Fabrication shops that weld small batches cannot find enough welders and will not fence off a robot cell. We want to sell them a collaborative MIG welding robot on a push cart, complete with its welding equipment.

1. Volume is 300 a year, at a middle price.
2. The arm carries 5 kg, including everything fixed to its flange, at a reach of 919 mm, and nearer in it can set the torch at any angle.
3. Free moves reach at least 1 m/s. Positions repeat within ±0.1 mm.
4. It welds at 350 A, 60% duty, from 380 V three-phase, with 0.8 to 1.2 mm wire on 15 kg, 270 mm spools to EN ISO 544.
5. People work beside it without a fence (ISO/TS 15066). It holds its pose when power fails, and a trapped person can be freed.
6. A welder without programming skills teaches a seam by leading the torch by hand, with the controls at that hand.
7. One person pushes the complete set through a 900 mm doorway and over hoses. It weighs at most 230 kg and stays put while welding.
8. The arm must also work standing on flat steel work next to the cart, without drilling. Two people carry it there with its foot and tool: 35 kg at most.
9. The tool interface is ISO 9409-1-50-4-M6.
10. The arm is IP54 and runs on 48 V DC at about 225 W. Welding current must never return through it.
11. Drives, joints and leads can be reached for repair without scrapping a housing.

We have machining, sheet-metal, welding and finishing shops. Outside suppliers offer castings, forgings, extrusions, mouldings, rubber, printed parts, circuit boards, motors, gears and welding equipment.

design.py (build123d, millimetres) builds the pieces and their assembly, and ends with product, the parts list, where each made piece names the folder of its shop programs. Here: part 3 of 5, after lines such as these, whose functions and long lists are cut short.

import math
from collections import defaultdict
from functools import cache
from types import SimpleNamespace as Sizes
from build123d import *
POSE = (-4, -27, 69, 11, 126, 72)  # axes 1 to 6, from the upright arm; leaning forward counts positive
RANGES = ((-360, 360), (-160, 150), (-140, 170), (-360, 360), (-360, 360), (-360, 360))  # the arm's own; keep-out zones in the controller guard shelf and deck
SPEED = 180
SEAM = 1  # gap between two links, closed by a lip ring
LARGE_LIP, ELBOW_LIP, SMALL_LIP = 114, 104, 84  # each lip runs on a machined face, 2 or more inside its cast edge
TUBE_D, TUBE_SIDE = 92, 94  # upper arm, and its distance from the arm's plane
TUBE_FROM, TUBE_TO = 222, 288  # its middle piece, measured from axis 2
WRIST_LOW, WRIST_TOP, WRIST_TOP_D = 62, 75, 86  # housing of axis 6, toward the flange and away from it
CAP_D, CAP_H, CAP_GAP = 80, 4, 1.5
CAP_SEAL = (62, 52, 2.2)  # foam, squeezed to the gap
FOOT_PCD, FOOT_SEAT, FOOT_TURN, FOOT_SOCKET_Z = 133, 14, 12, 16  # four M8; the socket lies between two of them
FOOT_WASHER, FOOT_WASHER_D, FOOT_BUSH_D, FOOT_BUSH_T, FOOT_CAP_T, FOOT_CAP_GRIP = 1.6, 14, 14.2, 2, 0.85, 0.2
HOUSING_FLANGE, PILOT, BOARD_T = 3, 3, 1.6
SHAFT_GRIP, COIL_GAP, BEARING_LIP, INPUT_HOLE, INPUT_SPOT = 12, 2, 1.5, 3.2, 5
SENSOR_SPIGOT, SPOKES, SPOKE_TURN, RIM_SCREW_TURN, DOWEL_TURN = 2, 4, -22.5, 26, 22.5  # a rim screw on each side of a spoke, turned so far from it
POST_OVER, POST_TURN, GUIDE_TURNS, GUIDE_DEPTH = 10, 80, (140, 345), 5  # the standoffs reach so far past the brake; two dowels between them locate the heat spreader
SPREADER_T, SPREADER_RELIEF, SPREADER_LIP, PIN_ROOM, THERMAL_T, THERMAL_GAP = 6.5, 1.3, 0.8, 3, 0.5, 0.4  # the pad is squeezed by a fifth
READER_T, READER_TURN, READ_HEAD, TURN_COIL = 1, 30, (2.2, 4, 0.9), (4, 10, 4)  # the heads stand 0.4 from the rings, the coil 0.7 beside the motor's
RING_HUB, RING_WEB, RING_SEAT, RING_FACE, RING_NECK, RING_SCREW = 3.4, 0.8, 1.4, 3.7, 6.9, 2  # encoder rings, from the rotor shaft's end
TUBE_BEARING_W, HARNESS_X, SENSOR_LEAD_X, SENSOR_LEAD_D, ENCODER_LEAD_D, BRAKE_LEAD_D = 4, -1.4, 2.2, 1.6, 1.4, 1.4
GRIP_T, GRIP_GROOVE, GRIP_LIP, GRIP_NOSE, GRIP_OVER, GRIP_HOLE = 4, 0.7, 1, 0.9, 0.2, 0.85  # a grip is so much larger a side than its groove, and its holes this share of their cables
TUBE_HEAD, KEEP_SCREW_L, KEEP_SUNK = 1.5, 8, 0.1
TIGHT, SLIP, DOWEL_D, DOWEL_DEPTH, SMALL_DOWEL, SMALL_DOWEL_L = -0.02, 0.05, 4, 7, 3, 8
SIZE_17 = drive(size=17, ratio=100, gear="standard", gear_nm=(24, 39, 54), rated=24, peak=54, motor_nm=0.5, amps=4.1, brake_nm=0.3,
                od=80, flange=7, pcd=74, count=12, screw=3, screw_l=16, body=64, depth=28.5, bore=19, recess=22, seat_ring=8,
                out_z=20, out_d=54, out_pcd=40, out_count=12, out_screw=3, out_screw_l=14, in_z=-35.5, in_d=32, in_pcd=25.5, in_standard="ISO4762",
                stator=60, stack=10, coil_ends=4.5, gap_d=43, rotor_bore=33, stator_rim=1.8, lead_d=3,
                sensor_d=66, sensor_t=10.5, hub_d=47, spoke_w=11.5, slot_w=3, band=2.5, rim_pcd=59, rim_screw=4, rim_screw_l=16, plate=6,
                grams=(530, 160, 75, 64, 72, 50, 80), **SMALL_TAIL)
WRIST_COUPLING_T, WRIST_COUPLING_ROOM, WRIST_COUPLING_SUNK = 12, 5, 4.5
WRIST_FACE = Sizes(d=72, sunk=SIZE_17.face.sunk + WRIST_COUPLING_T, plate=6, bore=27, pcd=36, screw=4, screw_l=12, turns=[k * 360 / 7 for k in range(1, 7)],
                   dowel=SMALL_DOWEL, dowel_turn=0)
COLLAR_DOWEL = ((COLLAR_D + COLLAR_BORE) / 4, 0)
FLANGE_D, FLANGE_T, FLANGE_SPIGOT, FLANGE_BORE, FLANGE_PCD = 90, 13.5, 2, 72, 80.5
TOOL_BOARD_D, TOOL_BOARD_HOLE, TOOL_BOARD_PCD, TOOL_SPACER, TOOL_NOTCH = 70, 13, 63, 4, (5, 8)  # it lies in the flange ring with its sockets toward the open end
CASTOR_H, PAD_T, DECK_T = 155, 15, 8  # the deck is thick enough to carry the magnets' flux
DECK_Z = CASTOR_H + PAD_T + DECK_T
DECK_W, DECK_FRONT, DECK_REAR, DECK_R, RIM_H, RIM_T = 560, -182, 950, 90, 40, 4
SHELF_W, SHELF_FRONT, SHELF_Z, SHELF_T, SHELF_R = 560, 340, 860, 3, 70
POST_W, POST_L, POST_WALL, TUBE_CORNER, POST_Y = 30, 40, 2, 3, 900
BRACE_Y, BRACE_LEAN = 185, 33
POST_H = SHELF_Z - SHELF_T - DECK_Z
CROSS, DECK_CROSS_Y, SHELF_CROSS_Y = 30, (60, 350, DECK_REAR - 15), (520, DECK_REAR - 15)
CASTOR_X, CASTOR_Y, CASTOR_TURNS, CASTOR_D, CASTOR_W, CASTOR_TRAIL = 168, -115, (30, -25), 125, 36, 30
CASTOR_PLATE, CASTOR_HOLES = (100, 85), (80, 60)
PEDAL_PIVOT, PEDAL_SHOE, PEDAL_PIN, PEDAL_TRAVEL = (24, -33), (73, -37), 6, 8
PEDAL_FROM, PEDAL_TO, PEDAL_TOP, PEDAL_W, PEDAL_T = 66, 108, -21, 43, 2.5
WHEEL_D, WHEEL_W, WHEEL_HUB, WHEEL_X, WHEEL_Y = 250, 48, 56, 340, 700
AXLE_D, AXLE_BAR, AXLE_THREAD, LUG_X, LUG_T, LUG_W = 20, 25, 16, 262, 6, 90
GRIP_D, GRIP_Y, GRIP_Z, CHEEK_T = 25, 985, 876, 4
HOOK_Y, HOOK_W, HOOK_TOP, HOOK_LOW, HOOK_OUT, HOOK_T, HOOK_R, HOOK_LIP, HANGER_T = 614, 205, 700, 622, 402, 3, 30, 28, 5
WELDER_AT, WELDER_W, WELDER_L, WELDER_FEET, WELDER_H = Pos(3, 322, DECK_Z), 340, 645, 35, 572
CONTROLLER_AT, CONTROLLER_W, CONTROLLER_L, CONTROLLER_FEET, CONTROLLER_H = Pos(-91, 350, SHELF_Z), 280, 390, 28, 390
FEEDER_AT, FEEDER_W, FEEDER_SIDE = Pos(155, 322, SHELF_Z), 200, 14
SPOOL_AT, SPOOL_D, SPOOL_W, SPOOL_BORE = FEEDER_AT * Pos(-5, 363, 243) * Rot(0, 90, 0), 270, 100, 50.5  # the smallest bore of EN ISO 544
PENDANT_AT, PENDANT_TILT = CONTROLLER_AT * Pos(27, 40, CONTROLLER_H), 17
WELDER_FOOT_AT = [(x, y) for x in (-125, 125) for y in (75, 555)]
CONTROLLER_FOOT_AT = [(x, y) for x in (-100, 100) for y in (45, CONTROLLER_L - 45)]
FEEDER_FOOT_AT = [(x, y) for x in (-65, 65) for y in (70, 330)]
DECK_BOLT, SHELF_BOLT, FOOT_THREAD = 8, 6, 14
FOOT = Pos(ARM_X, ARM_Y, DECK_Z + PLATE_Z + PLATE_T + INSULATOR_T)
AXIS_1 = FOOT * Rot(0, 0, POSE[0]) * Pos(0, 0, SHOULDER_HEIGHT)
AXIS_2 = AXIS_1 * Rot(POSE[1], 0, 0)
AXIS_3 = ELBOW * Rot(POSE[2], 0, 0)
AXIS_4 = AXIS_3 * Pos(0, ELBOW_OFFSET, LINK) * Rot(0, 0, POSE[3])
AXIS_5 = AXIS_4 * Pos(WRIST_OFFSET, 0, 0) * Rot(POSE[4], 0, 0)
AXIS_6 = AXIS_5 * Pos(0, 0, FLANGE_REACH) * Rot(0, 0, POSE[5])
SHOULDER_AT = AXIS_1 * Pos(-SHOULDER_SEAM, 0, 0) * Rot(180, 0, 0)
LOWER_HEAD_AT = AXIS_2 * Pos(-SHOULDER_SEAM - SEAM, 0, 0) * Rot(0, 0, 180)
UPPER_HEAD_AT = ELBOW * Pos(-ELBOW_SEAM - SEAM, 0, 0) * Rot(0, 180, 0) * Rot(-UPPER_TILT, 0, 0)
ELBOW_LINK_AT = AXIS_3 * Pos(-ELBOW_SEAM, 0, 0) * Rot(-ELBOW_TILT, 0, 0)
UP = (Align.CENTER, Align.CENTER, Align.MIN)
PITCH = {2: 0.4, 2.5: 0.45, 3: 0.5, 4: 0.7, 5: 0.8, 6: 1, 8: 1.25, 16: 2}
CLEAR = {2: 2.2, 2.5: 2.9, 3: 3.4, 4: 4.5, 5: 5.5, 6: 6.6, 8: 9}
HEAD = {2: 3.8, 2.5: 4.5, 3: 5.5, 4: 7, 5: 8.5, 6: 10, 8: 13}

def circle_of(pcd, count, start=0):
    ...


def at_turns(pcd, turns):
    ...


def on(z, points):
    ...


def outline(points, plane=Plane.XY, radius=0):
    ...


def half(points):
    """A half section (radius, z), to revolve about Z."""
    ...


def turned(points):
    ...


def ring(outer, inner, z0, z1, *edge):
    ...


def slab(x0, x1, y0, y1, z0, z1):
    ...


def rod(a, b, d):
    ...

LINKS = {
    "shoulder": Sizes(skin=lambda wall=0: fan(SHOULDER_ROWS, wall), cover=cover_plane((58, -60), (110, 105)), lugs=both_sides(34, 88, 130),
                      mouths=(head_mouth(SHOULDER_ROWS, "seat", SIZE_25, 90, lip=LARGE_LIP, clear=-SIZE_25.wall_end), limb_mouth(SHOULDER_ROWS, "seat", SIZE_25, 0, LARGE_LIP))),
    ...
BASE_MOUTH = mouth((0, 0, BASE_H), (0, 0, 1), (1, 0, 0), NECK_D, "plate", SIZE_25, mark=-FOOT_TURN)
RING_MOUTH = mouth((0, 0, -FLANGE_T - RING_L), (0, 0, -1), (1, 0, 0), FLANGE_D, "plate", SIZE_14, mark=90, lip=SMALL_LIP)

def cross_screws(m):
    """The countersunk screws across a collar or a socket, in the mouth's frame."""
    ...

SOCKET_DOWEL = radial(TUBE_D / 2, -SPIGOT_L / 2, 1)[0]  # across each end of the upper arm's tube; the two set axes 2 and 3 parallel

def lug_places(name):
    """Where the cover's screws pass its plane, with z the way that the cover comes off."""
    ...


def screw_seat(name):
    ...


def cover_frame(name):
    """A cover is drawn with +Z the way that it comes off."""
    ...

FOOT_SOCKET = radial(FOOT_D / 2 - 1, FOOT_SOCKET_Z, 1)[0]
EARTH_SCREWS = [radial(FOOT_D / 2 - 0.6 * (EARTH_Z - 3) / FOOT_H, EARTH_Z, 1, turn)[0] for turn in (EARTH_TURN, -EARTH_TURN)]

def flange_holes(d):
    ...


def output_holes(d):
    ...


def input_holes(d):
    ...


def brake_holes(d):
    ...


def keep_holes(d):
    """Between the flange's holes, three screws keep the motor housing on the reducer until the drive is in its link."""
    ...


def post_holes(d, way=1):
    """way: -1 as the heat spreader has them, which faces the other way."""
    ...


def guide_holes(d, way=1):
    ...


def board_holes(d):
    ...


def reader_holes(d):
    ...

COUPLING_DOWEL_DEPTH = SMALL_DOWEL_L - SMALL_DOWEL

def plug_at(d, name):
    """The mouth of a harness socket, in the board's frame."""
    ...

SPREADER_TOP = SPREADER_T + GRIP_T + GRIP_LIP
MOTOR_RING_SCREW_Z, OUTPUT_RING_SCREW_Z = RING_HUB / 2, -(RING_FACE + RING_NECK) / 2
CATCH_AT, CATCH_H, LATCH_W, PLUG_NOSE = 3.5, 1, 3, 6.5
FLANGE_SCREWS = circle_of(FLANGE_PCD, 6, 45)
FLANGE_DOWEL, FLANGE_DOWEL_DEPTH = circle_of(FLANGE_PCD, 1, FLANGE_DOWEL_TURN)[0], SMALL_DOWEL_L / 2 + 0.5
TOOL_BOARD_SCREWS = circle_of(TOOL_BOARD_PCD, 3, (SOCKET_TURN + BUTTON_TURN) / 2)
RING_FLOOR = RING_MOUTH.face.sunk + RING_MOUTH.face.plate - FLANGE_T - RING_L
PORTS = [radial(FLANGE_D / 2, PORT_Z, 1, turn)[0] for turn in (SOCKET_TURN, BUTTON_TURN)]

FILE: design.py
def make_bolt_cap():
    """Stretched over head, washer and bush down to the seat, it leaves no bare steel for spatter or dust to bridge to the base"""
    r, skirt, grip, shoulder = FOOT_BUSH_D / 2, FOOT_BUSH_D / 2 - FOOT_CAP_GRIP, HEAD[8] / 2 - FOOT_CAP_GRIP, FOOT_BUSH_T + FOOT_WASHER + 0.4
    top = FOOT_BUSH_T + FOOT_WASHER + 8
    with BuildPart() as part:
        revolve(half([(skirt, 0), (r + FOOT_CAP_T, 0), (r + FOOT_CAP_T, top + 1.5, 1), (0, top + 1.5), (0, top), (grip, top), (grip, shoulder + 1), (skirt, shoulder)]), Axis.Z)
    return part.part


# ---------------------------------------------------------------- cart
def tray(width, front, radius):
    """The plan of the deck or the shelf."""
    with BuildSketch() as plan:
        add(outline([(-width / 2, front), (width / 2, front), (width / 2, DECK_REAR), (-width / 2, DECK_REAR)]))
        fillet(plan.vertices().group_by(Axis.Y)[0], radius)
    return plan.sketch


def tray_rim(width, front, radius, plate):
    with BuildPart() as part:
        extrude(tray(width, front, radius), RIM_H - plate)
        extrude(tray(width - 2 * RIM_T, front + RIM_T, radius - RIM_T), RIM_H, mode=Mode.SUBTRACT)
    return part.part


def footprint(unit_at, feet):
    return [tuple((unit_at * Pos(foot)).position)[:2] for foot in feet]


def make_deck():
    with BuildPart() as part:
        extrude(tray(DECK_W, DECK_FRONT, DECK_R), DECK_T)
        with on(DECK_T, footprint(WELDER_AT, WELDER_FOOT_AT)):
            Hole(CLEAR[DECK_BOLT] / 2)
    return part.part


def make_shelf():
    with BuildPart() as part:
        extrude(tray(SHELF_W, SHELF_FRONT, SHELF_R), SHELF_T)
        with on(SHELF_T, footprint(CONTROLLER_AT, CONTROLLER_FOOT_AT) + footprint(FEEDER_AT, FEEDER_FOOT_AT)):
            Hole(CLEAR[SHELF_BOLT] / 2)
    return part.part


def make_deck_rim():
    return tray_rim(DECK_W, DECK_FRONT, DECK_R, DECK_T)


def make_shelf_rim():
    return tray_rim(SHELF_W, SHELF_FRONT, SHELF_R, SHELF_T)


def box_tube(w, h, length, lean=0):
    """Along Z about its middle; the ends are mitred by the lean."""
    with BuildPart() as part:
        with BuildSketch():
            RectangleRounded(w, h, TUBE_CORNER)
            RectangleRounded(w - 2 * POST_WALL, h - 2 * POST_WALL, TUBE_CORNER - POST_WALL, mode=Mode.SUBTRACT)
        extrude(amount=length, both=True)
        for end in (1, -1):
            split(bisect_by=Plane((0, 0, end * length / 2), z_dir=Vector(0, 0, -end).rotate(Axis.X, lean)))
    return part.part


BRACE_L = POST_H / math.cos(math.radians(BRACE_LEAN))


def make_post():
    return box_tube(POST_W, POST_L, POST_H)


def make_brace():
    return box_tube(POST_W, POST_L, BRACE_L, BRACE_LEAN)


def make_deck_member():
    return box_tube(CROSS, CROSS, DECK_W - 2 * RIM_T)


def make_shelf_member():
    return box_tube(CROSS, CROSS, SHELF_W - 2 * RIM_T)


CASTOR_BOLTS = [(i * CASTOR_HOLES[0] / 2, j * CASTOR_HOLES[1] / 2) for i in (1, -1) for j in (1, -1)]


def make_castor_pad():
    with BuildPart() as part:
        with BuildSketch():
            RectangleRounded(CASTOR_PLATE[0] + 20, CASTOR_PLATE[1] + 15, 10)
        extrude(amount=PAD_T)
        with on(0, CASTOR_BOLTS):
            Hole(4)
    return part.part


def make_axle_lug():
    top = DECK_Z - DECK_T - WHEEL_D / 2
    with BuildPart() as part:
        with BuildSketch() as plan:
            add(outline([(-LUG_W / 2, top), (-22, -24), (22, -24), (LUG_W / 2, top)]))
            fillet(plan.vertices().group_by(Axis.Y)[0], 14)
            Circle(AXLE_BAR / 2 + 0.15, mode=Mode.SUBTRACT)
        extrude(amount=LUG_T)
    return part.part


AXLE_SHOULDER, AXLE_NUT_AT = WHEEL_X - WHEEL_HUB / 2 - 0.2, WHEEL_X + WHEEL_HUB / 2 + 0.2
AXLE_END = AXLE_NUT_AT + 28


AXLE_RELIEF = (13, 3)  # diameter and width


def axle_profile():
    r, relief, start = AXLE_D / 2 - 0.06, AXLE_RELIEF[0] / 2, AXLE_NUT_AT + AXLE_RELIEF[1]
    end = [(AXLE_BAR / 2, AXLE_SHOULDER), (r, AXLE_SHOULDER), (r, AXLE_NUT_AT, 0.4), (relief, AXLE_NUT_AT), (relief, start), (AXLE_THREAD / 2, start),
           (AXLE_THREAD / 2, AXLE_END, 1.5), (0, AXLE_END)]
    return end + [(x, -z, *more) for x, z, *more in reversed(end)]


def make_axle():
    with BuildPart() as part:
        revolve(half(axle_profile()), Axis.Z)
    return part.part


def make_lock_nut():
    with BuildPart() as part:
        with BuildSketch():
            RegularPolygon(12, 6, major_radius=False)
        extrude(amount=14.8)
        with Locations((0, 0, 14.8)):
            Cone(11.3, 9.6, 4.8, align=UP)
        Hole(AXLE_THREAD / 2)
    return part.part


def make_grip():
    with BuildPart() as part:
        add(ring(GRIP_D, GRIP_D - 2 * POST_WALL, -SHELF_W / 2, SHELF_W / 2))
    return part.part


def make_grip_cheek():
    """Drawn in the cart's side view, about the grip's axis."""
    y, z = POST_Y - GRIP_Y, SHELF_Z - GRIP_Z
    with BuildPart() as part:
        with BuildSketch() as plan:
            add(outline([(y - 30, z - 6), (y - 30, z - RIM_H + 4), (y + 14, z - RIM_H - 20), (y + 26, z - RIM_H - 20), (36, 17), (-22, 17), (y + 34, z - 6)]))
            fillet(plan.vertices().sort_by(Axis.X)[-1], 17)
        extrude(amount=CHEEK_T)
    return part.part


def arch(more, low=HOOK_LOW):
    """The hook's section in the cart's side view, grown outward."""
    w = HOOK_W / 2 + more
    with BuildSketch() as plan:
        add(outline([(-w, low), (w, low), (w, HOOK_TOP + more), (-w, HOOK_TOP + more)]))
        fillet(plan.vertices().group_by(Axis.Y)[-1], HOOK_R + HOOK_T + more)
    return plan.sketch


HOOK_L = HOOK_OUT - SHELF_W / 2 - HANGER_T


def make_hook_saddle():
    with BuildPart() as part:
        extrude(arch(0), HOOK_L)
        extrude(arch(-HOOK_T), HOOK_L, mode=Mode.SUBTRACT)
    return part.part


def make_hook_lip():
    with BuildPart() as part:
        extrude(arch(HOOK_LIP), HOOK_T)
        extrude(arch(-HOOK_T - 2), HOOK_T, mode=Mode.SUBTRACT)
    return part.part


def make_hook_hanger():
    with BuildPart() as part:
        w = HOOK_W / 2 + 8
        extrude(outline([(-w, HOOK_LOW - 4), (w, HOOK_LOW - 4), (w, HOOK_TOP), (w - 40, SHELF_Z - 10), (40 - w, SHELF_Z - 10), (-w, HOOK_TOP)], radius=6), HANGER_T)
    return part.part

# ---------------------------------------------------------------- bought wheels
CASTOR_AXLE = Pos(CASTOR_TRAIL, 0, CASTOR_D / 2 - CASTOR_H) * Rot(90, 0, 0)
PEDAL_AXLE = Pos(PEDAL_PIVOT[0], 0, PEDAL_PIVOT[1]) * Rot(-90, 0, 0)


def make_castor_plate():
    with BuildPart() as part:
        with BuildSketch():
            RectangleRounded(*CASTOR_PLATE, 8)
        extrude(amount=-3)
        revolve(half([(0, -3), (24, -3), (29, -8), (6, -8), (6, -17.2), (9, -17.2), (7, -20), (0, -20)]), Axis.Z)  # upper race and king pin
        with on(0, CASTOR_BOLTS):
            Hole(CLEAR[8] / 2)
    return part.part


def make_castor_fork():
    legs, z = CASTOR_W / 2 + 4, CASTOR_D / 2 - CASTOR_H
    with BuildPart() as part:
        with BuildSketch(Plane.XZ):
            with Locations((CASTOR_TRAIL, z)):
                Circle(14)
            with Locations((0, -23)):
                Rectangle(68, 18)
            make_hull()
        extrude(amount=legs + 3, both=True)
        add(slab(-100, 100, -legs, legs, -CASTOR_H, -17), mode=Mode.SUBTRACT)
        add(ring(60, 10, -14, -8.1))
        add([rod((0, 0, 0), (0, 0, -18), 12.2), CASTOR_AXLE * rod((0, 0, -CASTOR_W), (0, 0, CASTOR_W), 10)], mode=Mode.SUBTRACT)
        add(PEDAL_AXLE * rod((0, 0, -CASTOR_W), (0, 0, CASTOR_W), PEDAL_PIN + 0.2), mode=Mode.SUBTRACT)
    return part.part


def make_castor_pedal():
    """Drawn released."""
    (x, z), (shoe_x, shoe_z), w = PEDAL_PIVOT, PEDAL_SHOE, PEDAL_W / 2
    cheek = [(x - 5, z + 4), (PEDAL_FROM - 6, z + 4), (PEDAL_FROM, PEDAL_TOP), (PEDAL_TO, PEDAL_TOP), (PEDAL_TO, PEDAL_TOP - PEDAL_T), (shoe_x + 5, z),
             (shoe_x + 4, shoe_z - 4), (shoe_x - 4, shoe_z - 4), (PEDAL_FROM - 4, z - 2), (x - 5, z - 4)]
    with BuildPart() as part:
        for side in (1, -1):
            extrude(outline(cheek, Plane.XZ.offset(side * w)), PEDAL_T, dir=(0, side, 0))
            add(PEDAL_AXLE * rod((0, 0, side * w), (0, 0, side * (CASTOR_W / 2 + 7)), PEDAL_PIN))
        add(slab(PEDAL_FROM, PEDAL_TO, -w, w, PEDAL_TOP - PEDAL_T, PEDAL_TOP))
        add(rod((shoe_x, -w, shoe_z), (shoe_x, w, shoe_z), PEDAL_PIN))
    return part.part


def make_castor_bolt():
    legs = CASTOR_W / 2 + 4
    with BuildPart() as part:
        for side in (1, -1):
            with BuildSketch(Plane.XY.offset(side * (legs + 3))):
                RegularPolygon(8, 6, major_radius=False)
            extrude(amount=side * 6)
        add(rod((0, 0, -legs - 3), (0, 0, legs + 3), 10))
    return part.part


def make_castor_centre():
    r, w = CASTOR_D / 2 - 12, CASTOR_W / 2
    with BuildPart() as part:
        side = [(5.1, w + 3.8), (12, w + 3.8), (12, 5), (r - 6, 5), (r - 6, w - 1), (r, w - 1)]
        revolve(half(side + [(x, -z) for x, z in reversed(side)]), Axis.Z)
        with PolarLocations(r / 2 + 3, 6):
            Box(r - 14, 3, CASTOR_W - 10)
    return part.part


def tyre(d, inner, width, edge):
    with BuildPart() as part:
        add(ring(d, inner, -width / 2, width / 2))
        fillet([e for e in part.edges().filter_by(GeomType.CIRCLE) if e.radius > d / 2 - 1], edge)
    return part.part


def make_castor_tread():
    return tyre(CASTOR_D, CASTOR_D - 23.96, CASTOR_W, 7)


def make_wheel_tyre():
    with BuildPart() as part:
        add(tyre(WHEEL_D, 172, WHEEL_W, 12))
        add([ring(d, d - wide, z - 1.5, z + 1.5) for d, wide in ((206, 8), (222, 4)) for z in (WHEEL_W / 2, -WHEEL_W / 2)], mode=Mode.SUBTRACT)
        add([ring(WHEEL_D + 2, WHEEL_D - 3, z - 1, z + 1) for z in (8, -8)], mode=Mode.SUBTRACT)  # tread
    return part.part


def make_wheel_centre():
    with BuildPart() as part:
        add([ring(172, 154, -21, 21), ring(56, AXLE_D, -WHEEL_HUB / 2, WHEEL_HUB / 2, 1), ring(160, 128, -4, 4), ring(84, 50, -4, 4)])
        with PolarLocations(52, 6):
            Box(54, 7, 34)
            Box(54, 20, 8)
    return part.part


# ---------------------------------------------------------------- bought welder; the origin is on the deck, under the middle of its front
WELDER_KNEE, WELDER_RAKE = 365, 11
WELDER_PANEL = Plane((0, 9, WELDER_KNEE), (1, 0, 0), Vector(0, -1, 0).rotate(Axis.X, -WELDER_RAKE))
WELDER_JOINT = [(30, WELDER_FEET), (22, 200), (22, 340), (36, 460), (80, WELDER_H + 1)]


def welder_block(side):
    """The part of the welder's body that has this outline (y, z) in the side view."""
    with BuildPart() as part:
        add(slab(-WELDER_W / 2, WELDER_W / 2, 0, WELDER_L, WELDER_FEET, WELDER_H))
        fillet(part.edges().filter_by(Axis.Y).group_by(Axis.Z)[-1], 26)
        extrude(outline(side, Plane.YZ), WELDER_W, both=True, mode=Mode.INTERSECT)
    return part.part


def welder_handle(y):
    with BuildPart() as part:
        with BuildSketch(Plane.XZ.offset(-y)):
            with Locations((0, WELDER_H - 6)):
                Ellipse(WELDER_W / 2 - 14, 64)
                Ellipse(WELDER_W / 2 - 50, 42, mode=Mode.SUBTRACT)
                Rectangle(WELDER_W, 80, align=(Align.CENTER, Align.MAX), mode=Mode.SUBTRACT)
        extrude(amount=-28)
    return part.part


def make_welder_front():
    w = WELDER_W / 2
    with BuildPart() as part:
        add(welder_block([*WELDER_JOINT, (40, WELDER_H + 1), (0, WELDER_KNEE), (0, WELDER_FEET)]))
        fillet([e for e in part.edges().filter_by(GeomType.LINE) if abs(e.center().X) > w - 1 and e.center().Y < 1], 10)
        add(welder_handle(48))
        with BuildSketch(WELDER_PANEL):
            with Locations((0, 102)):
                RectangleRounded(WELDER_W - 44, 180, 5)
        extrude(amount=30, mode=Mode.SUBTRACT)
        add([slab(14 - w, w - 14, -1, 9, z, z + 9) for z in range(146, 356, 16)], mode=Mode.SUBTRACT)  # air intake
        extrude(outline([(26 - w, 58), (w - 26, 58), (w - 26, 134), (26 - w, 134)], Plane.XZ, 8), 10, dir=(0, 1, 0), mode=Mode.SUBTRACT)
        for x in (-100, 100):  # welding sockets, each on a flange with four screws
            at = Pos(x, 10, 96) * Rot(90, 0, 0)
            add([at * ring(38, 14, 0, 14), at * ring(62, 30, 0, 3), *[at * rod((u, v, 3), (u, v, 5), 7) for u, v in circle_of(50, 4, 45)]])
    return part.part


def make_welder_case():
    with BuildPart() as part:
        add(welder_block([*WELDER_JOINT, (WELDER_L - 30, WELDER_H + 1), (WELDER_L - 30, WELDER_FEET)]))
        for turn in (1, -1):
            x = turn * WELDER_W / 2
            louvres = [Plane.XZ.offset(-y).location * Pos(x, z) for y in (66, 166) for z in range(78, 412, 22)]
            add([at * Solid.extrude(outline([(0, 0), (turn * 5, 0), (0, 11)]), (0, 0, -62)) for at in louvres])
            for d, high in ((15, 1.5), (10, 5)):  # washers and screw heads
                add([rod((x, y, z), (x + turn * high, y, z), d) for y, z in ((78, 490), (48, 296), (48, 70), (385, 57), (590, 70), (590, 490))])
            add(slab(x - 1.5, x + 1.5, 0, WELDER_L, 530, 532), mode=Mode.SUBTRACT)  # the lid's seam
    return part.part


def make_welder_rear():
    with BuildPart() as part:
        add(welder_block([(WELDER_L - 30, WELDER_FEET), (WELDER_L - 30, WELDER_H + 1), (WELDER_L, WELDER_H + 1), (WELDER_L, WELDER_FEET)]))
        add(welder_handle(WELDER_L - 29))
        add([slab(-110, 110, WELDER_L - 6, WELDER_L + 1, z, z + 9) for z in range(146, 356, 16)], mode=Mode.SUBTRACT)
    return part.part


def make_welder_pan():
    with BuildPart() as part:
        add(slab(-150, 150, 20, WELDER_L - 10, WELDER_FEET - 4, WELDER_FEET))
        with on(0, WELDER_FOOT_AT):
            Cylinder(24, WELDER_FEET - 4, align=UP)
            Cylinder(DECK_BOLT / 2, FOOT_THREAD, align=UP, mode=Mode.SUBTRACT)
    return part.part


def make_welder_panel():
    w = WELDER_W / 2 - 24
    with BuildPart() as part:
        extrude(outline([(-w, 14), (w, 14), (w, 190), (-w, 190)], radius=3), 2, dir=(0, 0, 1))
        with on(2, [(-w + 20, y) for y in (46, 73, 94, 115, 143)] + [(x, 46) for x in range(-85, 130, 40)] + [(124, 88)]):  # keys
            Box(20, 17, 1, align=UP)
        lamps = [(x, 130) for x in range(-38, 80, 13)] + [(x, y) for x in (-95, -45, -5, 30, 68) for y in range(72, 108, 8)] + [(86, y) for y in range(134, 172, 9)]
        with on(2, lamps):
            Cylinder(1.5, 1, align=UP)
        with Locations((-w + 20, 170, 2)):  # service socket
            Box(18, 10, 3, mode=Mode.SUBTRACT)
    return part.part


def make_welder_displays():
    with BuildPart() as part:
        with on(2, [(-14, 152), (52, 152)]):
            Box(58, 26, 1.5, align=UP)
    return part.part


def make_welder_knob():
    with BuildPart() as part:
        revolve(half([(0, 2), (23, 2), (23, 6), (20, 6), (19, 23, 1), (16, 23), (16, 25, 1), (0, 25)]), Axis.Z)
    return part.part


# ---------------------------------------------------------------- bought controller and pendant; the origin is on the shelf, under the middle of the front
def make_controller_case():
    w = CONTROLLER_W / 2
    with BuildPart() as part:
        add(slab(-w, w, 0, CONTROLLER_L, CONTROLLER_FEET, CONTROLLER_H))
        fillet(part.edges().filter_by(Axis.X), 16)
        fillet(part.faces().filter_by(Axis.X).edges(), 5)
        add(slab(22 - w, 24 - w, -1, CONTROLLER_L + 1, 0, CONTROLLER_H + 1) - slab(-w, w, 6, CONTROLLER_L - 6, CONTROLLER_FEET + 6, CONTROLLER_H - 6), mode=Mode.SUBTRACT)  # the door's seam
        extrude(outline([(58, 172), (114, 172), (114, 200), (58, 200)], Plane.XZ, 3), 12, dir=(0, -1, 0))  # cover of the I/O strip
        add([rod((x, 0, z), (x, -1.5, z), 5) for x, z in ((59, 131), (117, 131), (72, 58), (86, 88))])
        add([rod((w, y, z), (w + 1.5, y, z), 7) for y in (21, CONTROLLER_L - 21) for z in (CONTROLLER_FEET + 32, CONTROLLER_H - 32)])  # screw heads
    return part.part


def make_controller_grille():
    with BuildPart() as part:
        add(slab(-45, 80, -6, 0, 218, 330))
        chamfer(part.faces().sort_by(Axis.Y)[0].edges(), 3)
        add(slab(-31, 66, -7, -5, 229, 319), mode=Mode.SUBTRACT)
        add([slab(-28, 63, -7, -1, z, z + 4) for z in range(232, 318, 8)], mode=Mode.SUBTRACT)
        add([rod((x, -6, z), (x, -7, z), 5) for x in (-37, 72) for z in (226, 322)])  # screw heads
    return part.part


CONTROLLER_SOCKETS = [(14, 184), (14, 134), (43, 86), (4, 86)]


def make_controller_sockets():
    with BuildPart() as part:
        with BuildSketch(Plane.XZ):
            with Locations(*CONTROLLER_SOCKETS):
                RegularPolygon(12, 6, major_radius=False)
        extrude(amount=4)
        add([Pos(x, 0, z) * Rot(90, 0, 0) * turned([(0, 4), (9, 4), (9, 8), (10.5, 8), (10.5, 18, 1), (7, 18), (7, 12), (0, 12)]) for x, z in CONTROLLER_SOCKETS])
    return part.part


def make_controller_fittings():
    """Mains inlet, switch and feet."""
    with BuildPart() as part:
        add([slab(65, 111, -4, 0, 116, 146), slab(44, 58, -5, 0, 46, 70)])
        add(slab(72, 98, -5, -1, 122, 140), mode=Mode.SUBTRACT)
        with on(0, CONTROLLER_FOOT_AT):
            Cylinder(16, CONTROLLER_FEET, align=UP)
            Cylinder(SHELF_BOLT / 2, FOOT_THREAD, align=UP, mode=Mode.SUBTRACT)
    return part.part


def make_controller_knob():
    with BuildPart() as part:
        add([rod((10, 0, 46), (10, -8, 46), 16), rod((10, -8, 46), (10, -26, 46), 32)])
        chamfer(part.edges().sort_by(Axis.Y)[0], 3)
    return part.part


def make_controller_cradle():
    """The plate and lugs on which the pendant lies; drawn about the pendant's origin."""
    with BuildPart() as part:
        add([slab(-70, 90, -14, 250, 0, 6), slab(-55, 85, -8, 0, 6, 24), slab(-55, 85, 0, 120, 6, 18)])
        extrude(outline([(30, 24), (51, 46), (85, 24)], Plane.XZ), 4, dir=(0, -1, 0))  # the front lug takes a blow on the stop button
        add([slab(-42.5, -38.5, 10, 40, 18, 32), slab(84.5, 88.5, 10, 40, 6, 32), slab(20, 70, 245.5, 249.5, 6, 24)])  # side lugs and rear lip
        with on(6, [(x, -11) for x in (-40, 31, 68, 81)]):  # screw heads
            Cylinder(2.5, 2.5, align=UP)
    return part.part


PENDANT_FACE = Pos(0, 0, 130) * Rot(-PENDANT_TILT, 0, 0)
STOP_AT = PENDANT_FACE * Pos(57, 24, 0)


def make_pendant_case():
    with BuildPart() as grip:
        extrude(outline([(0, 18), (112, 18), (150, 70), (150, 82), (10, 120)], Plane.YZ.offset(-38)), 122)
        fillet(grip.edges(), 9)
        extrude(outline([(0, 62), (46, 62), (46, 92), (0, 92)], Plane.XZ, 9), 14, dir=(0, 1, 0), mode=Mode.SUBTRACT)  # the enabling switch in its recess
        extrude(outline([(8, 69), (38, 69), (38, 85), (8, 85)], Plane.XZ.offset(-14), 6), 4, dir=(0, -1, 0))
        with Locations(Pos(62, 55, 62) * Rot(0, 90, 0)):  # the palm's rest
            Sphere(34)
        add(slab(80, 88, 108, 126, 42, 92))  # hand strap
    with BuildPart() as part:
        with BuildSketch(Plane(PENDANT_FACE)):
            with Locations((0, 132)):
                RectangleRounded(186, 275, 20)
        extrude(amount=-22)
        fillet(part.faces().sort_by(SortBy.AREA)[-2:].edges(), 6)
        add(PENDANT_FACE * slab(-74, 74, 52, 252, -1, 1), mode=Mode.SUBTRACT)  # the screen
        add([PENDANT_FACE * rod((x, 4, -23), (x, 4, -18), 5) for x in (-68, 0, 68)], mode=Mode.SUBTRACT)  # screw wells
        add(grip.part)
        add(slab(20, 80, 225, 245, 6, 42))
    return part.part


def make_stop_collar():
    with BuildPart() as part:
        Cylinder(11.5, 10, align=UP)
    return part.part


def make_stop_button():
    with BuildPart() as part:
        revolve(half([(0, 10), (11, 10), (15, 16), (15, 27, 3), (0, 27)]), Axis.Z)
    return part.part


# ---------------------------------------------------------------- bought wire feeder; the origin is on the shelf, under the middle of its front
FEEDER_OUTLINE = [(0, 18), (0, 230), (222, 338), (230, 112), (290, 53), (405, 53), (405, 18)]
FEEDER_WINDOW = [(30, 45), (30, 208), (188, 272), (195, 45)]
FEEDER_DESK = Plane((-40, 8, 190), (1, 0, 0), (0, -92, 96))
FEEDER_OUTLET = (50, 10, 143)


def make_feeder_frame():
    w = FEEDER_W / 2
    with BuildPart() as side:
        with BuildSketch(Plane.YZ) as plan:
            add(outline(FEEDER_OUTLINE))
            fillet([v for v in plan.vertices() if v.X < 400 and v.Y < 300], 32)
            fillet(plan.vertices().sort_by(Axis.Y)[-1], 12)
            add(outline(FEEDER_WINDOW, radius=24), mode=Mode.SUBTRACT)
        extrude(amount=FEEDER_SIDE / 2, both=True)
        chamfer(side.faces().filter_by(Axis.X).edges(), 2.5)
    with BuildPart() as part:
        extrude(outline([(4, 21, 14), (4, 92), (10, 92), (10, 36), (401, 36), (401, 21)], Plane.YZ), w - 8, both=True)
        extrude(outline([(8, 30), (8, 190), (104, 282), (146, 282), (146, 30)], Plane.YZ.offset(FEEDER_SIDE - w - 1)), w - 12)  # control box
        with Locations((w - FEEDER_SIDE / 2, 0), (FEEDER_SIDE / 2 - w, 0)):
            add(side.part)
        add([rod((8 - w, 203, 312), (w - 8, 203, 312), 22), rod((-80, 203, 312), (-11, 203, 312), 26)])  # carrying handle and its sleeve
        with on(282, [(x, 112) for x in (-34, -10)]):  # screw heads
            Cylinder(3.5, 2.5, align=UP)
        add(rod((-2, 4, 56), (-2, 1.5, 56), 7))
        extrude(outline([(-80, 112), (-12, 112), (-12, 176), (-80, 176)], Plane.XZ.offset(-8), 2), 1, dir=(0, -1, 0))  # rating plate
        add(slab(-30, -12, 335, 391, 30, 270))  # spool post
        add(FEEDER_AT.inverse() * SPOOL_AT * rod((0, 0, -7), (0, 0, -25), 16), mode=Mode.SUBTRACT)
    return part.part


def make_feeder_fittings():
    """Knobs, inch button, control socket, pressure adjuster and feet."""
    with BuildPart() as part:
        add([FEEDER_DESK.location * Pos(0, y) * turned([(0, 0), (19, 0), (19, 6), (15, 7), (14, 24, 2), (0, 24)]) for y in (34, 104)])
        add([FEEDER_DESK.location * rod((u, y + v, 9), (u, y + v, 25), 4) for y in (34, 104) for u, v in circle_of(31, 10)], mode=Mode.SUBTRACT)  # flutes
        add([rod((-42, 4, 72), (-42, 2, 72), 38), *[rod((u - 42, 2, v + 72), (u - 42, 0.5, v + 72), 4) for u, v in circle_of(32, 4, 45)]])  # the socket's flange
        add(FEEDER_DESK.location * rod((0, 69, 0), (0, 69, 10), 16))
        add([rod((-42, 4, 72), (-42, -10, 72), 24), rod((50, 33, 249.5), (50, 72, 240), 26)])
        with on(0, FEEDER_FOOT_AT):
            Cylinder(14, 21, align=UP)
            Cylinder(SHELF_BOLT / 2, FOOT_THREAD, align=UP, mode=Mode.SUBTRACT)
    return part.part


def make_feeder_drive():
    """The gear motor's plate with two feed rolls, pressure arms and the wire guide."""
    with BuildPart() as part:
        extrude(outline([(90, 80), (215, 80), (215, 170), (150, 205), (90, 195)], Plane.YZ.offset(14), 14), 24)
        add([rod((1, 116, 150), (14, 116, 150), 40), rod((-70, 182, 125), (14, 182, 125), 62), slab(16, 36, 140, 170, 36, 82)])
        for y in (118, 172):
            add([rod((38, y, 127), (58, y, 127), 40), rod((58, y, 127), (66, y, 127), 18), rod((38, y, 166), (57, y, 166), 30)])
            add([Pos(56, y, 127) * Rot(0, 90, 0) * ring(32, 25, 0, 3), rod((64, y, 127), (67, y, 127), 7), rod((55, y, 166), (58, y, 166), 12)], mode=Mode.SUBTRACT)
            add(rod((38, y + 12, 92), (42, y + 12, 92), 11))  # screw head
        extrude(outline([(150, 178), (200, 150), (226, 200), (222, 222), (140, 206)], Plane.YZ.offset(56), 7), 6)
        add([rod((38, 212, 206), (68, 212, 206), 14), rod((50, 72, 240), (50, 212, 206), 10), slab(36, 62, 70, 92, 130, 156)])
    return part.part


def make_feeder_connector():
    x, y, z = FEEDER_OUTLET
    with BuildPart() as part:
        add([rod((x, y, z), (x, 70, z), 24), rod((x, y + 8, z), (x, y + 22, z), 36), rod((x, y + 15, z), (x, y + 15, z - 42), 12)])
    return part.part


def make_feeder_plug():
    x, y, z = FEEDER_OUTLET
    with BuildPart() as part:
        with Locations(Pos(x, y, z) * Rot(90, 0, 0)):
            add(turned([(0, 0), (16, 0, 2), (16, 14), (15, 14), (15, 16), (16, 16), (16, 56), (18.5, 58), (18.5, 70, 1.5), (0, 70)]))
    return part.part


SPOOL_PIN = 44.5  # from the axis, as EN ISO 544 has it


def make_hub_spindle():
    with BuildPart() as part:
        revolve(half([(0, -23), (8, -23), (8, -7), (10, -7), (10, 60), (13, 60), (13, 64), (0, 64)]), Axis.Z)
    return part.part


def make_spool_hub():
    r = SPOOL_BORE / 2 - 0.25
    with BuildPart() as part:
        revolve(half([(10.1, -6.8), (52, -6.8), (52, 0), (r, 0), (r, SPOOL_W - 4), (21, SPOOL_W - 4), (21, SPOOL_W + 12), (14, SPOOL_W + 12), (14, 59.8), (10.1, 59.8)]), Axis.Z)
        add(rod((SPOOL_PIN, 0, 0), (SPOOL_PIN, 0, 14), 9.8))
    return part.part


def make_spool_nut():
    with BuildPart() as part:
        revolve(half([(21, 0), (36, 0), (34, 16), (0, 16), (0, 13), (21, 13)]), Axis.Z)
        add(ring(56, 48, 14.5, 16), mode=Mode.SUBTRACT)
        add(Rot(0, 0, 20) * slab(-42, 42, -5, 5, 14, 24))
        add(rod((0, 0, 16), (0, 0, 27), 12))  # the brake's screw
    return part.part


def make_spool():
    r = SPOOL_D / 2
    with BuildPart() as part:
        side = [(SPOOL_BORE / 2, 0), (r, 0), (r, 7), (70, 7)]
        revolve(half(side + [(x, SPOOL_W - z) for x, z in reversed(side)]), Axis.Z)
        with BuildSketch() as pockets:
            Circle(r - 4)
            Circle(70, mode=Mode.SUBTRACT)
            with PolarLocations(r - 30, 24):
                Rectangle(80, 2.5, mode=Mode.SUBTRACT)
            Circle(66)
            Circle(38, mode=Mode.SUBTRACT)
        add([Solid.extrude(Pos(0, 0, z) * f, (0, 0, 4)) for z in (0, SPOOL_W - 4) for f in pockets.faces()], mode=Mode.SUBTRACT)
        add(rod((SPOOL_PIN, 0, 0), (SPOOL_PIN, 0, 16), 10), mode=Mode.SUBTRACT)
    return part.part


def make_spool_wire():
    with BuildPart() as part:
        add(ring(SPOOL_D - 14, 140, 7, SPOOL_W - 7))
    return part.part


# ---------------------------------------------------------------- putting it together
PLACES, PIECES, BODIES = defaultdict(list), {}, defaultdict(list)
JOINS, JOINTS, COUPLES, DRIVES, CABLES = [], [], [], [], []
LINK_BODIES = ("cart", "shoulder", "upper arm", "elbow link", "forearm", "wrist", "flange")
WHITE, BLACK, BLUE, SILVER, AL = "#f4f4f2 paint", "#151517 paint", "#1557b8 paint", "aluminium", "aluminium 6061-T6"
STEEL, CAST = "mild steel S235", "aluminium A356"


def made(material, finish, **more):
    return dict(material=material, finish=finish, **more)


def bought(name, material, finish, grams, **more):
    return dict(bought=name, material=material, finish=finish, grams=grams, **more)


def thread(m, a, b, male=False, pitch=None):
    return {"male": male, "d": m, "pitch": pitch or PITCH[m], "from": list(a), "to": list(b)}


def xyz(v):
    return [round(c, 4) for c in v]


def point(at, *p):
    return xyz((at * Pos(*p)).position)


def heading(at, *v):
    return xyz(((at * Pos(*v)).position - at.position).normalized())


def put(name, at, body, piece):
    """Places one copy of a piece, and gives the copy's name."""
    PIECES[name] = piece if "bought" in piece else {"folder": name.lower().replace(" ", "_"), **piece}
    PLACES[name].append(at)
    BODIES[body].append(f"{name}-{len(PLACES[name])}")
    return BODIES[body][-1]


def copies(name, shape):
    return [at * shape for at in PLACES[name]]


def step(what, at=Pos(), way=(0, 0, 1), travel=60):
    return {"put": [what] if isinstance(what, str) else list(what), "from": heading(at, *way), "travel": travel}


def group(name, steps, *how, **more):
    return [{"group": name, "steps": steps}, step("@" + name, *how, **more)]


SCREW_KINDS = {"ISO4762": ("Screw M", None), "ISO10642": ("Countersunk screw M", None), "TAPPING": ("Tapping screw ", None),
               "SMALL HEAD": ("Small-head screw M", "socket cap screw with small head"), "ISO4026": ("Set screw M", None)}


def screws(m, length, places, body, standard="ISO4762", finish=None):
    """Screws that come in along their own axes: one step for each direction."""
    kind, sold_as = SCREW_KINDS[standard]
    finish = finish or ("zinc steel" if m > 5 or standard in ("ISO10642", "TAPPING") or (m, length) == (3, 10) else "blackened steel")
    piece = {"bought": f"{standard} {'M' * (standard != 'TAPPING')}{m}x{length}", "finish": finish}
    if sold_as:
        piece = bought(f"{sold_as} M{m} x {length}", "alloy steel", finish, round(m * m * length / 150, 1), threads=[thread(m, (0, 0, 0), (0, 0, -length), True)])
    ways = defaultdict(list)
    for at in places:
        ways[tuple(heading(at, 0, 0, 1))].append(put(f"{kind}{m}x{length}", at, body, piece))
    return [{"put": names, "from": list(way), "travel": length + 4} for way, names in ways.items()]


def dowel(d, length, at, body, tight_in):
    """Pressed in along its own axis; the place is that of its inner end."""
    pin = put(f"Dowel {d}x{length}", at, body, {"bought": f"ISO2338 {d}x{length}"})
    JOINS.append([pin, tight_in, "press"])
    return step(pin, at, travel=length + 4)


def hinge(name, on_body, moves, at, way=(0, 0, 1), **more):
    JOINTS.append({"name": name, "type": "hinge", "on": on_body, "moves": moves, "at": point(at, 0, 0, 0), "axis": heading(at, *way), **more})


def through(body, at, p, way):
    return [body, point(at, *p), heading(at, *way)]


def cable(d, points, finish="black rubber"):
    CABLES.append({"d": d, "finish": finish, "through": points})


FLIP, BACK = Rot(180, 0, 0), (0, 0, -1)
LINK_AT = {"shoulder": SHOULDER_AT, "lower head": LOWER_HEAD_AT, "upper head": UPPER_HEAD_AT, "elbow link": ELBOW_LINK_AT, "forearm": AXIS_4, "wrist": AXIS_5}
BASE_AT = FOOT * Rot(0, 0, FOOT_TURN)
TOOL_BOARD_AT = AXIS_6 * Pos(0, 0, RING_FLOOR + TOOL_SPACER)


def joint(number, holder, seat, other, other_at, other_mouth, axis, way):
    """Axis number: its drive lies in a seat of the holder, and its output is screwed to the other body."""
    m = LINKS[holder].mouths[seat]
    d, mouth_at, far = m.drive, LINK_AT[holder] * m.at, other_at * other_mouth.at
    at = mouth_at * Pos(0, 0, HOUSING_FLANGE - d.recess)
    return Sizes(number=number, d=d, body=holder, other=other, rotor=f"rotor {number}", mouth=m, mouth_at=mouth_at, far=far, far_mouth=other_mouth, axis=axis, way=way, at=at,
                 out=far * FLIP * Pos(0, 0, HOUSING_FLANGE - d.recess - SEAM), board=at * Pos(0, 0, d.board_z) * FLIP, sockets={})


AXES = (joint(1, "shoulder", 1, "cart", BASE_AT, BASE_MOUTH, AXIS_1, (0, 0, 1)),
        joint(2, "shoulder", 0, "upper arm", LOWER_HEAD_AT, LINKS["lower head"].mouths[0], AXIS_2, (1, 0, 0)),
        joint(3, "elbow link", 0, "upper arm", UPPER_HEAD_AT, LINKS["upper head"].mouths[0], AXIS_3, (1, 0, 0)),
        joint(4, "forearm", 1, "elbow link", ELBOW_LINK_AT, LINKS["elbow link"].mouths[1], AXIS_4, (0, 0, 1)),
        joint(5, "forearm", 0, "wrist", AXIS_5, LINKS["wrist"].mouths[0], AXIS_5, (1, 0, 0)),
        joint(6, "wrist", 1, "flange", AXIS_6, RING_MOUTH, AXIS_6, (0, 0, 1)))


def lip_ring(size, at, link, body):
    seal = put(f"Lip ring {size}", at, body, made("rubber NBR", "#9a9a9a rubber"))  # greased
    JOINS.append([seal, link, "glue"])
    return step(seal, at, travel=50)


def plug_in(j, name):
    at = j.board * plug_at(j.d, name)
    plug = put(f"Harness plug {j.d.family}", at, j.body, bought(f"crimp plug with latch, {j.d.plug.name}", "PA6", "black plastic", 1.5))
    JOINS.append([plug, j.sockets[name], "snap"])
    return step(plug, at, travel=PLUG_NOSE + 1)


def cable_grip(j, at, body, seat):
    """at: the mouth of its groove."""
    grip = put(f"Cable grip {j.d.family}", at * Pos(0, 0, -GRIP_LIP - GRIP_T / 2), body, made("rubber EPDM", "black rubber"))
    JOINS.append([grip, seat, "snap"])
    return step(grip, at, travel=10)


def build_drive_board(j, housing, tube):
    """The heat spreader goes onto dowels and standoffs, with reader and bearing in it; then the board goes onto the spreader."""
    d, at, family, m = j.d, j.board, j.d.family, j.d.small_screw
    back = j.at * Pos(0, 0, d.spreader_z) * FLIP
    guides = [dowel(d.dowel, d.post + 2 * GUIDE_DEPTH, j.at * Pos(x, y, d.wall_end + GUIDE_DEPTH) * FLIP, j.body, housing) for x, y in guide_holes(d)]
    spreader = put(f"Heat spreader {family}", back, j.body, made(AL, SILVER))
    reader = put(f"Encoder reader {family}", back * Pos(0, 0, -READER_T), j.body, bought(
        f"dual absolute magnetic encoder reader {d.ring_d}, 19 bit, with a Wiegand turn counter that needs no supply, 3.3 V", "FR4", "green", d.ring_d // 6))
    name, seat = f"thin ball bearing {d.tube_bearing}-2RS, {d.journal} x {d.tube_bearing_d} x {TUBE_BEARING_W}", Pos(0, 0, SPREADER_RELIEF)
    inner, outer = (put(f"Bearing {d.tube_bearing} {side} ring", back * seat, body, bought(name, "bearing steel", "bright steel", round(d.tube_bearing_d * share, 1)))
                    for side, body, share in (("inner", j.other, 0.05), ("outer", j.body, 0.1)))
    pad = put(f"Thermal pad {family}", at * Pos(0, 0, -THERMAL_GAP), j.body, made("silicone", "#d9a0b0 rubber"))  # filled sheet of 3 W/mK
    board = put(f"Drive board {family}", at, j.body, made("FR4", "green"))
    for name in ("through", "link"):
        j.sockets[name] = put(f"Harness socket {family}", at * plug_at(d, name), j.body, bought(f"keyed board header, {d.plug.name}", "PA6", "black plastic", 1.5))
    JOINS.extend([[outer, spreader, "press"], [inner, tube, "glue"], *[[socket, board, "solder"] for socket in j.sockets.values()]])
    card = [{"put": [spreader]}, step([inner, outer], at, BACK, 10), step(reader, at, BACK, 10),
            *screws(RING_SCREW, 4, [back * Pos(x, y, -READER_T) * FLIP for x, y in reader_holes(d)], j.body)]
    fitted = [{"put": [board]}, step(j.sockets.values(), at, travel=12)]
    return [*guides, *group(f"reader {j.number}", card, at, travel=15),
            *screws(m, 10, [back * Pos(x, y, SPREADER_T - KEEP_SUNK) for x, y in post_holes(d, -1)], j.body, "ISO10642"),
            cable_grip(j, back * Pos(0, 0, SPREADER_TOP), j.body, spreader), cable_grip(j, j.out * Pos(0, 0, d.hub_top + TUBE_HEAD), j.other, tube),
            step(pad, at, travel=15), *group(f"board {j.number}", fitted, at, travel=15), *screws(m, 8, [at * Pos(x, y, BOARD_T) for x, y in board_holes(d)], j.body)]

def build_drive(j):
    """Builds one drive aside, with its harness threaded through the tube and plugged in, and screws it into its link.
    The boards of axes 1 and 4 lie deep in a limb, so their second harness is plugged in on the bench too; its free end is reached under the link's cover."""
    d, at, out, n, size, family = j.d, j.at, j.out, j.number, j.d.size, j.d.family
    gear = (f"strain wave reducer, hollow unit {size}, {d.gear}, {d.ratio} to 1, " + "{} N m at 2000 rpm, {} on average, {} peak, ".format(*d.gear_nm)
            + f"bore {d.bore}, flange {d.od}, light housing with crossed roller bearing")
    motor = f"frameless torque motor {d.stator} x {d.stack}, bore {d.rotor_bore}, {d.motor_nm} N m, {d.amps} A, with thermistor, wound for {SPEED * d.ratio // 6} rpm or more at 48 V"
    brake = f"spring-applied brake {d.brake_nm} N m, 24 V to open, 12 V to hold, hollow, {d.brake_d} x {d.brake_l}"
    grams, m = d.grams, d.small_screw
    case = put(f"Reducer housing {size}", at, j.body, bought(gear, "alloy steel", "grey steel", grams[0], threads=[
        thread(d.keep_screw, (x, y, 0), (x, y, d.flange)) for x, y in keep_holes(d)]))
    output = put(f"Flexspline {size}", out, j.other, bought(gear, "bearing steel", "bright steel", grams[1], threads=[
        thread(d.out_screw, (x, y, d.out_z), (x, y, d.out_z - 7)) for x, y in output_holes(d)]))
    wave = put(f"Wave generator {size}", at, j.rotor, bought(gear, "alloy steel", "bright steel", grams[2], threads=[
        thread(d.in_screw, (x, y, d.in_z), (x, y, d.in_z + 4.8)) for x, y in input_holes(d)]))
    shaft = put(f"Rotor shaft {size}", at, j.rotor, made("aluminium 7075-T6", SILVER))
    rotor = put(f"Motor rotor {size}", at, j.rotor, bought(motor, "steel ring with neodymium magnets", "nickel", grams[5]))
    housing = put(f"Motor housing {size}", at, j.body, made(AL, SILVER))
    stator = put(f"Motor stator {size}", at, j.body, bought(motor, "laminated silicon steel", "steel", grams[3]))
    windings = put(f"Motor windings {size}", at, j.body, bought(motor, "copper, potted", "copper", grams[4]))
    bearing_at, bearing = at * Pos(0, 0, d.wall_top - d.bearing_w), {"bought": f"BEARING {d.bearing}"}
    inner, outer = put(f"Bearing {d.bearing} inner ring", bearing_at, j.rotor, bearing), put(f"Bearing {d.bearing} outer ring", bearing_at, j.body, bearing)
    spring = put(f"Wave washer {d.bearing_d}", at * Pos(0, 0, d.bearing_floor), j.body, bought(
        f"wave spring washer for bearing {d.bearing_d}, {d.wave.d} x {d.wave.bore} x {d.wave.t}, free height {2 * d.wave.high:g}", "spring steel", "bright steel",
        round(d.wave.d * d.wave.t / 18, 1), flexible=True))
    coil = put(f"Brake body {size}", at, j.body, bought(brake, "mild steel S235", "zinc steel", grams[6]))
    disc = put(f"Brake disc {size}", at, j.rotor, bought(brake, "aluminium disc with linings", "black", d.brake_d // 4))
    end_a, end_b, across = at * Pos(0, 0, d.shaft_end), out * Pos(0, 0, d.shaft_end), Rot(0, 90, 0)
    ring_a = put(f"Motor encoder ring {family}", end_a, j.rotor, bought(f"magnetic encoder ring {d.ring_d}, two tracks", "aluminium with ferrite rubber", "black", d.ring_d // 3, threads=[
        thread(RING_SCREW, (d.ring_d / 2, 0, MOTOR_RING_SCREW_Z), (d.flats / 2, 0, MOTOR_RING_SCREW_Z))]))
    ring_b = put(f"Output encoder ring {family}", end_b, j.other, bought(f"magnetic encoder ring {d.ring_d - 8}, two tracks", "aluminium with ferrite rubber", "black", d.ring_d // 6, threads=[
        thread(RING_SCREW, (d.tube / 2 + 3, 0, OUTPUT_RING_SCREW_Z), (d.tube / 2, 0, OUTPUT_RING_SCREW_Z))]))
    j.sensor = sensor = put(f"Torque sensor {size}", out, j.other, made("aluminium 7075-T6", SILVER))
    gauges = put(f"Gauge ring {size}", out * Pos(0, 0, d.hub_top), j.other, bought(f"silicon strain gauge bridge with ring amplifier and potted lead for size {size}, 3.3 V", "FR4", "green", size // 4))
    tube = put(f"Output tube {size}", out, j.other, made(AL, SILVER))
    posts = [put(f"Standoff M{m}x{d.post}", at * Pos(x, y, d.wall_end) * FLIP, j.body, bought(
        f"male-female hexagon standoff M{m} x {d.post} + {d.stud}, aluminium", "aluminium", SILVER, d.post / 15,
        threads=[thread(m, (0, 0, 0), (0, 0, -d.stud), True), thread(m, (0, 0, d.post), (0, 0, d.post - 6))])) for x, y in post_holes(d)]
    # Rotor, stator and tube are bonded with retaining compound, and every screw in metal on the arm and the tool takes medium threadlocker
    JOINS.extend([[rotor, shaft, "glue"], [stator, housing, "glue"], [inner, shaft, "press"], [tube, sensor, "glue"], [gauges, sensor, "glue"]])
    steps = [{"put": [case, output, wave]}, step(shaft, at, BACK, 20),
             *screws(d.in_screw, 16, [at * Pos(x, y, d.in_z - SHAFT_GRIP) * FLIP for x, y in input_holes(d)], j.rotor, d.in_standard),
             step(rotor, at, BACK, 70), step([inner, outer], at, BACK, 40),
             *group(f"stator {n}", [{"put": [housing]}, step([stator, windings], at, travel=70), step(spring, at, travel=70)], at, BACK, 100),
             *screws(d.keep_screw, KEEP_SCREW_L, [at * Pos(x, y, KEEP_SUNK - HOUSING_FLANGE) * FLIP for x, y in keep_holes(d)], j.body, "ISO10642"),
             step([coil, disc], at, BACK, 30),
             *screws(m, d.brake_screw_l, [at * Pos(x, y, d.wall_end - d.brake_screw_l + d.stud) * FLIP for x, y in brake_holes(d)], j.body),
             step(ring_a, at, BACK, 15), *screws(RING_SCREW, d.ring_screw_l, [end_a * Pos(d.flats / 2 + d.ring_screw_l, 0, MOTOR_RING_SCREW_Z) * across], j.rotor, "ISO4026"),
             step(sensor, at, travel=15), *screws(d.out_screw, d.out_screw_l, [out * Pos(x, y, d.hub_top) for x, y in output_holes(d)], j.other),
             dowel(d.dowel, d.dowel_l, out * Pos(*at_turns(d.rim_pcd, [DOWEL_TURN])[0], d.top + d.dowel - d.dowel_l), j.other, sensor),
             step(gauges, at, travel=15), step(tube, at, travel=150),
             step(ring_b, at, BACK, 25), *screws(RING_SCREW, 3, [end_b * Pos(d.tube / 2 + 3, 0, OUTPUT_RING_SCREW_Z) * across], j.other, "ISO4026"),
             step(posts, at, BACK, 30), *build_drive_board(j, housing, tube), plug_in(j, "through"), *([] if j.mouth.head else [plug_in(j, "link")])]
    name, pose, (low, high) = f"axis {n}", POSE[n - 1], RANGES[n - 1]
    hinge(name, LINK_BODIES[n - 1], LINK_BODIES[n], j.axis, j.way, range=[low - pose, high - pose])
    hinge(j.rotor, j.body, j.rotor, at)
    sense = round(Vector(heading(at, 0, 0, 1)).dot(Vector(heading(j.axis, *j.way)))) * (1 if j.body == LINK_BODIES[n - 1] else -1)
    COUPLES.append({"follows": j.rotor, "drive": name, "ratio": -d.ratio * sense, "between": [wave, output], "unit": True})
    DRIVES.append({"joint": name, "by": [stator, rotor], "rated": d.rated, "peak": d.peak, "speed": SPEED, "brake": True})
    steps = [*group(f"drive {n}", steps, at, travel=160), *screws(d.screw, d.screw_l, [at * Pos(x, y, d.flange) for x, y in flange_holes(d)], j.body)]
    return steps + ([lip_ring(j.mouth.lip, j.mouth_at, f"{j.body.capitalize()}-1", j.body)] if j.mouth.lip else [])


def bolt_on(j, face, z):
    """The ring of screws into a face on a drive's output, with their heads at this height."""
    return screws(face.screw, face.screw_l, [j.out * Pos(x, y, z) for x, y in at_turns(face.pcd, face.turns)], j.other)


def join_output(j):
    return bolt_on(j, j.d.face, j.d.top + j.d.plate)


def casting(name, body):
    return {"put": [put(name.capitalize(), LINK_AT[name], body, made(CAST, WHITE))]}


def close_link(name, body):
    at = LINK_AT[name] * LINKS[name].cover.location
    seal = put(f"{name.capitalize()} gasket", at, body, made("rubber EPDM", "#b4b4b4 rubber"))
    away = LINK_AT[name] * cover_frame(name)
    lid = put(f"{name.capitalize()} cover", away, body, made("PC-ABS V0", "#f4f4f2 plastic"))
    seats = [LINK_AT[name] * lug * Pos(0, 0, screw_seat(name)) for lug in lug_places(name)]
    fixing = screws(3, 12 if name == "wrist" else 10, seats, body)  # 0.3 N m, with a locking patch that leaves the plastic dry
    return [step(seal, away, travel=100), step(lid, away, travel=100), *[{**each, "travel": 90} for each in fixing]]


def build_arm():
    """The links are joined first. Then the harnesses' free ends are plugged in through the open covers, and the covers go on last."""
    a1, a2, a3, a4, a5, a6 = AXES
    socket = bought("circular panel socket M16 x 1.5 with plug and O-ring, 6 poles and earth, 63 V 10 A", "brass", "black plastic", 25, threads=[thread(16, (0, 0, 0), (0, 0, -8), True, 1.5)])
    steps = [casting("shoulder", "shoulder"), *build_drive(a1), *build_drive(a2), step(put("Base", BASE_AT, "cart", made(CAST, WHITE)), a1.at), *join_output(a1),
             step(put("Foot socket", BASE_AT * FOOT_SOCKET, "cart", socket), BASE_AT * FOOT_SOCKET, travel=20), *screws(3, 6, [BASE_AT * at for at in EARTH_SCREWS], "cart")]

    tube = put("Arm tube", AXIS_2 * Pos(-TUBE_SIDE, 0, TUBE_FROM), "upper arm", made(AL, WHITE))
    upper = [casting("lower head", "upper arm"), step(tube, AXIS_2, travel=30), step(casting("upper head", "upper arm")["put"], AXIS_2, travel=30)]
    for name in ("lower head", "upper head"):
        m = LINKS[name].mouths[1]
        upper += [dowel(DOWEL_D, 10, LINK_AT[name] * m.at * SOCKET_DOWEL * Pos(0, 0, -10.2), "upper arm", tube),
                  *screws(4, 8, [LINK_AT[name] * m.at * at for at in cross_screws(m)], "upper arm", "ISO10642")]
        JOINS.append([tube, f"{name.capitalize()}-1", "glue"])
    steps += [*group("upper arm", upper, a2.at), *join_output(a2)]
    steps += [*group("elbow", [casting("elbow link", "elbow link"), *build_drive(a3), lip_ring(SMALL_LIP, a4.far, "Elbow link-1", a4.other)], a3.at, BACK), *join_output(a3)]

    d, f = SIZE_17, WRIST_FACE
    forearm = [casting("forearm", "forearm"), *build_drive(a4), *build_drive(a5)]
    cup, disc = put("Forearm coupling", a4.out, a4.other, made(AL, SILVER)), put("Wrist coupling", a5.out, a5.other, made(AL, SILVER))
    forearm += [step(cup, a4.at, travel=20), *join_output(a4), dowel(SMALL_DOWEL, SMALL_DOWEL_L, a4.out * Pos(*COLLAR_DOWEL, d.top + d.plate - COUPLING_DOWEL_DEPTH), a4.other, cup),
                step(disc, a5.at, travel=20), *bolt_on(a5, d.face, d.top + WRIST_COUPLING_T - WRIST_COUPLING_SUNK),
                dowel(SMALL_DOWEL, SMALL_DOWEL_L, a5.out * Pos(*at_turns(f.pcd, [f.dowel_turn])[0], d.top + WRIST_COUPLING_T - COUPLING_DOWEL_DEPTH), a5.other, disc)]
    steps += [*group("forearm", forearm, a4.at, BACK, 30), *screws(4, 10, [a4.far * at for at in cross_screws(a4.far_mouth)], a4.other, "ISO10642", WHITE)]
    steps += [*group("wrist", [casting("wrist", "wrist"), lip_ring(SMALL_LIP, a5.far, "Wrist-1", a5.other)], a5.at, travel=35), *bolt_on(a5, f, d.top + WRIST_COUPLING_T + f.plate), *build_drive(a6)]

    flange_ring = put("Flange ring", AXIS_6, "flange", made(AL, SILVER))
    steps += [*group("flange ring", [{"put": [flange_ring]}, lip_ring(RING_MOUTH.lip, a6.far, flange_ring, "flange")], AXIS_6, travel=30), *join_output(a6),
              dowel(SMALL_DOWEL, SMALL_DOWEL_L, AXIS_6 * Pos(*FLANGE_DOWEL, -FLANGE_T - SMALL_DOWEL_L / 2), "flange", flange_ring)]
    for at, name, what in zip(PORTS, ("Tool socket", "Guide button"), ("circular connector M8, 8 pins, panel, 30 V", "push button M8 x 1, stainless, 24 V")):
        piece = bought(what, "stainless steel 304", "nickel", 6, threads=[thread(8, (0, 0, 0), (0, 0, -8), True, 1)] + [thread(8, (0, 0, 2), (0, 0, 7), True, 1)] * (name == "Tool socket"))
        steps.append(step(put(name, AXIS_6 * at, "flange", piece), AXIS_6 * at, travel=20))
    spacer = bought(f"nylon spacer 5 x 2.7 x {TOOL_SPACER}", "PA6", "white plastic", 0.1)
    steps += [step([put("Board spacer", AXIS_6 * Pos(x, y, RING_FLOOR), "flange", spacer) for x, y in TOOL_BOARD_SCREWS], AXIS_6, travel=20),
              step(put("Tool board", TOOL_BOARD_AT, "flange", made("FR4", "green")), AXIS_6, travel=20),
              *screws(2.5, 10, [TOOL_BOARD_AT * Pos(x, y, BOARD_T) for x, y in TOOL_BOARD_SCREWS], "flange")]
    # Harness, socket and button are plugged into the tool board through the ring's open end; no lead is fast to the tool flange, which closes it.
    steps += [step(put("Tool flange", AXIS_6, "flange", made(AL, SILVER)), AXIS_6, travel=25), *screws(3, 16, [AXIS_6 * Pos(x, y, -3.5) for x, y in FLANGE_SCREWS], "flange")]

    steps += [plug_in(j, "link") for j in AXES if j.mouth.head]
    for name in LINKS:
        steps += close_link(name, "upper arm" if name.endswith("head") else name)
    seal = put("Cap seal", AXIS_5 * Pos(0, 0, -WRIST_TOP) * FLIP, "wrist", bought("self-adhesive sealing foam ring {} x {} x {}".format(*CAP_SEAL), "EPDM foam", "#55575a rubber", 0.3))
    cap = put("Wrist cap", AXIS_5 * Pos(0, 0, -WRIST_TOP - CAP_GAP) * FLIP, "wrist", made("acetal (POM)", "#f4f4f2 plastic"))
    JOINS.extend([[seal, "Wrist cover-1", "glue"], [cap, "Wrist cover-1", "snap"]])
    return [*steps, step(seal, AXIS_5, BACK, 10), step(cap, AXIS_5, BACK, 15)]


def dowelled(name, at, places):
    """A piece of the torch holder, and the dowels that are pressed into it."""
    piece = put(name, at, "flange", made(AL, SILVER))
    pins = [put("Dowel 4x12", at * place * Pos(0, 0, -6), "flange", {"bought": "ISO2338 4x12"}) for place in places]
    JOINS.extend([pin, piece, "press"] for pin in pins)
    return piece, [{"put": [piece]}, step(pins, at * places[0], travel=10)]
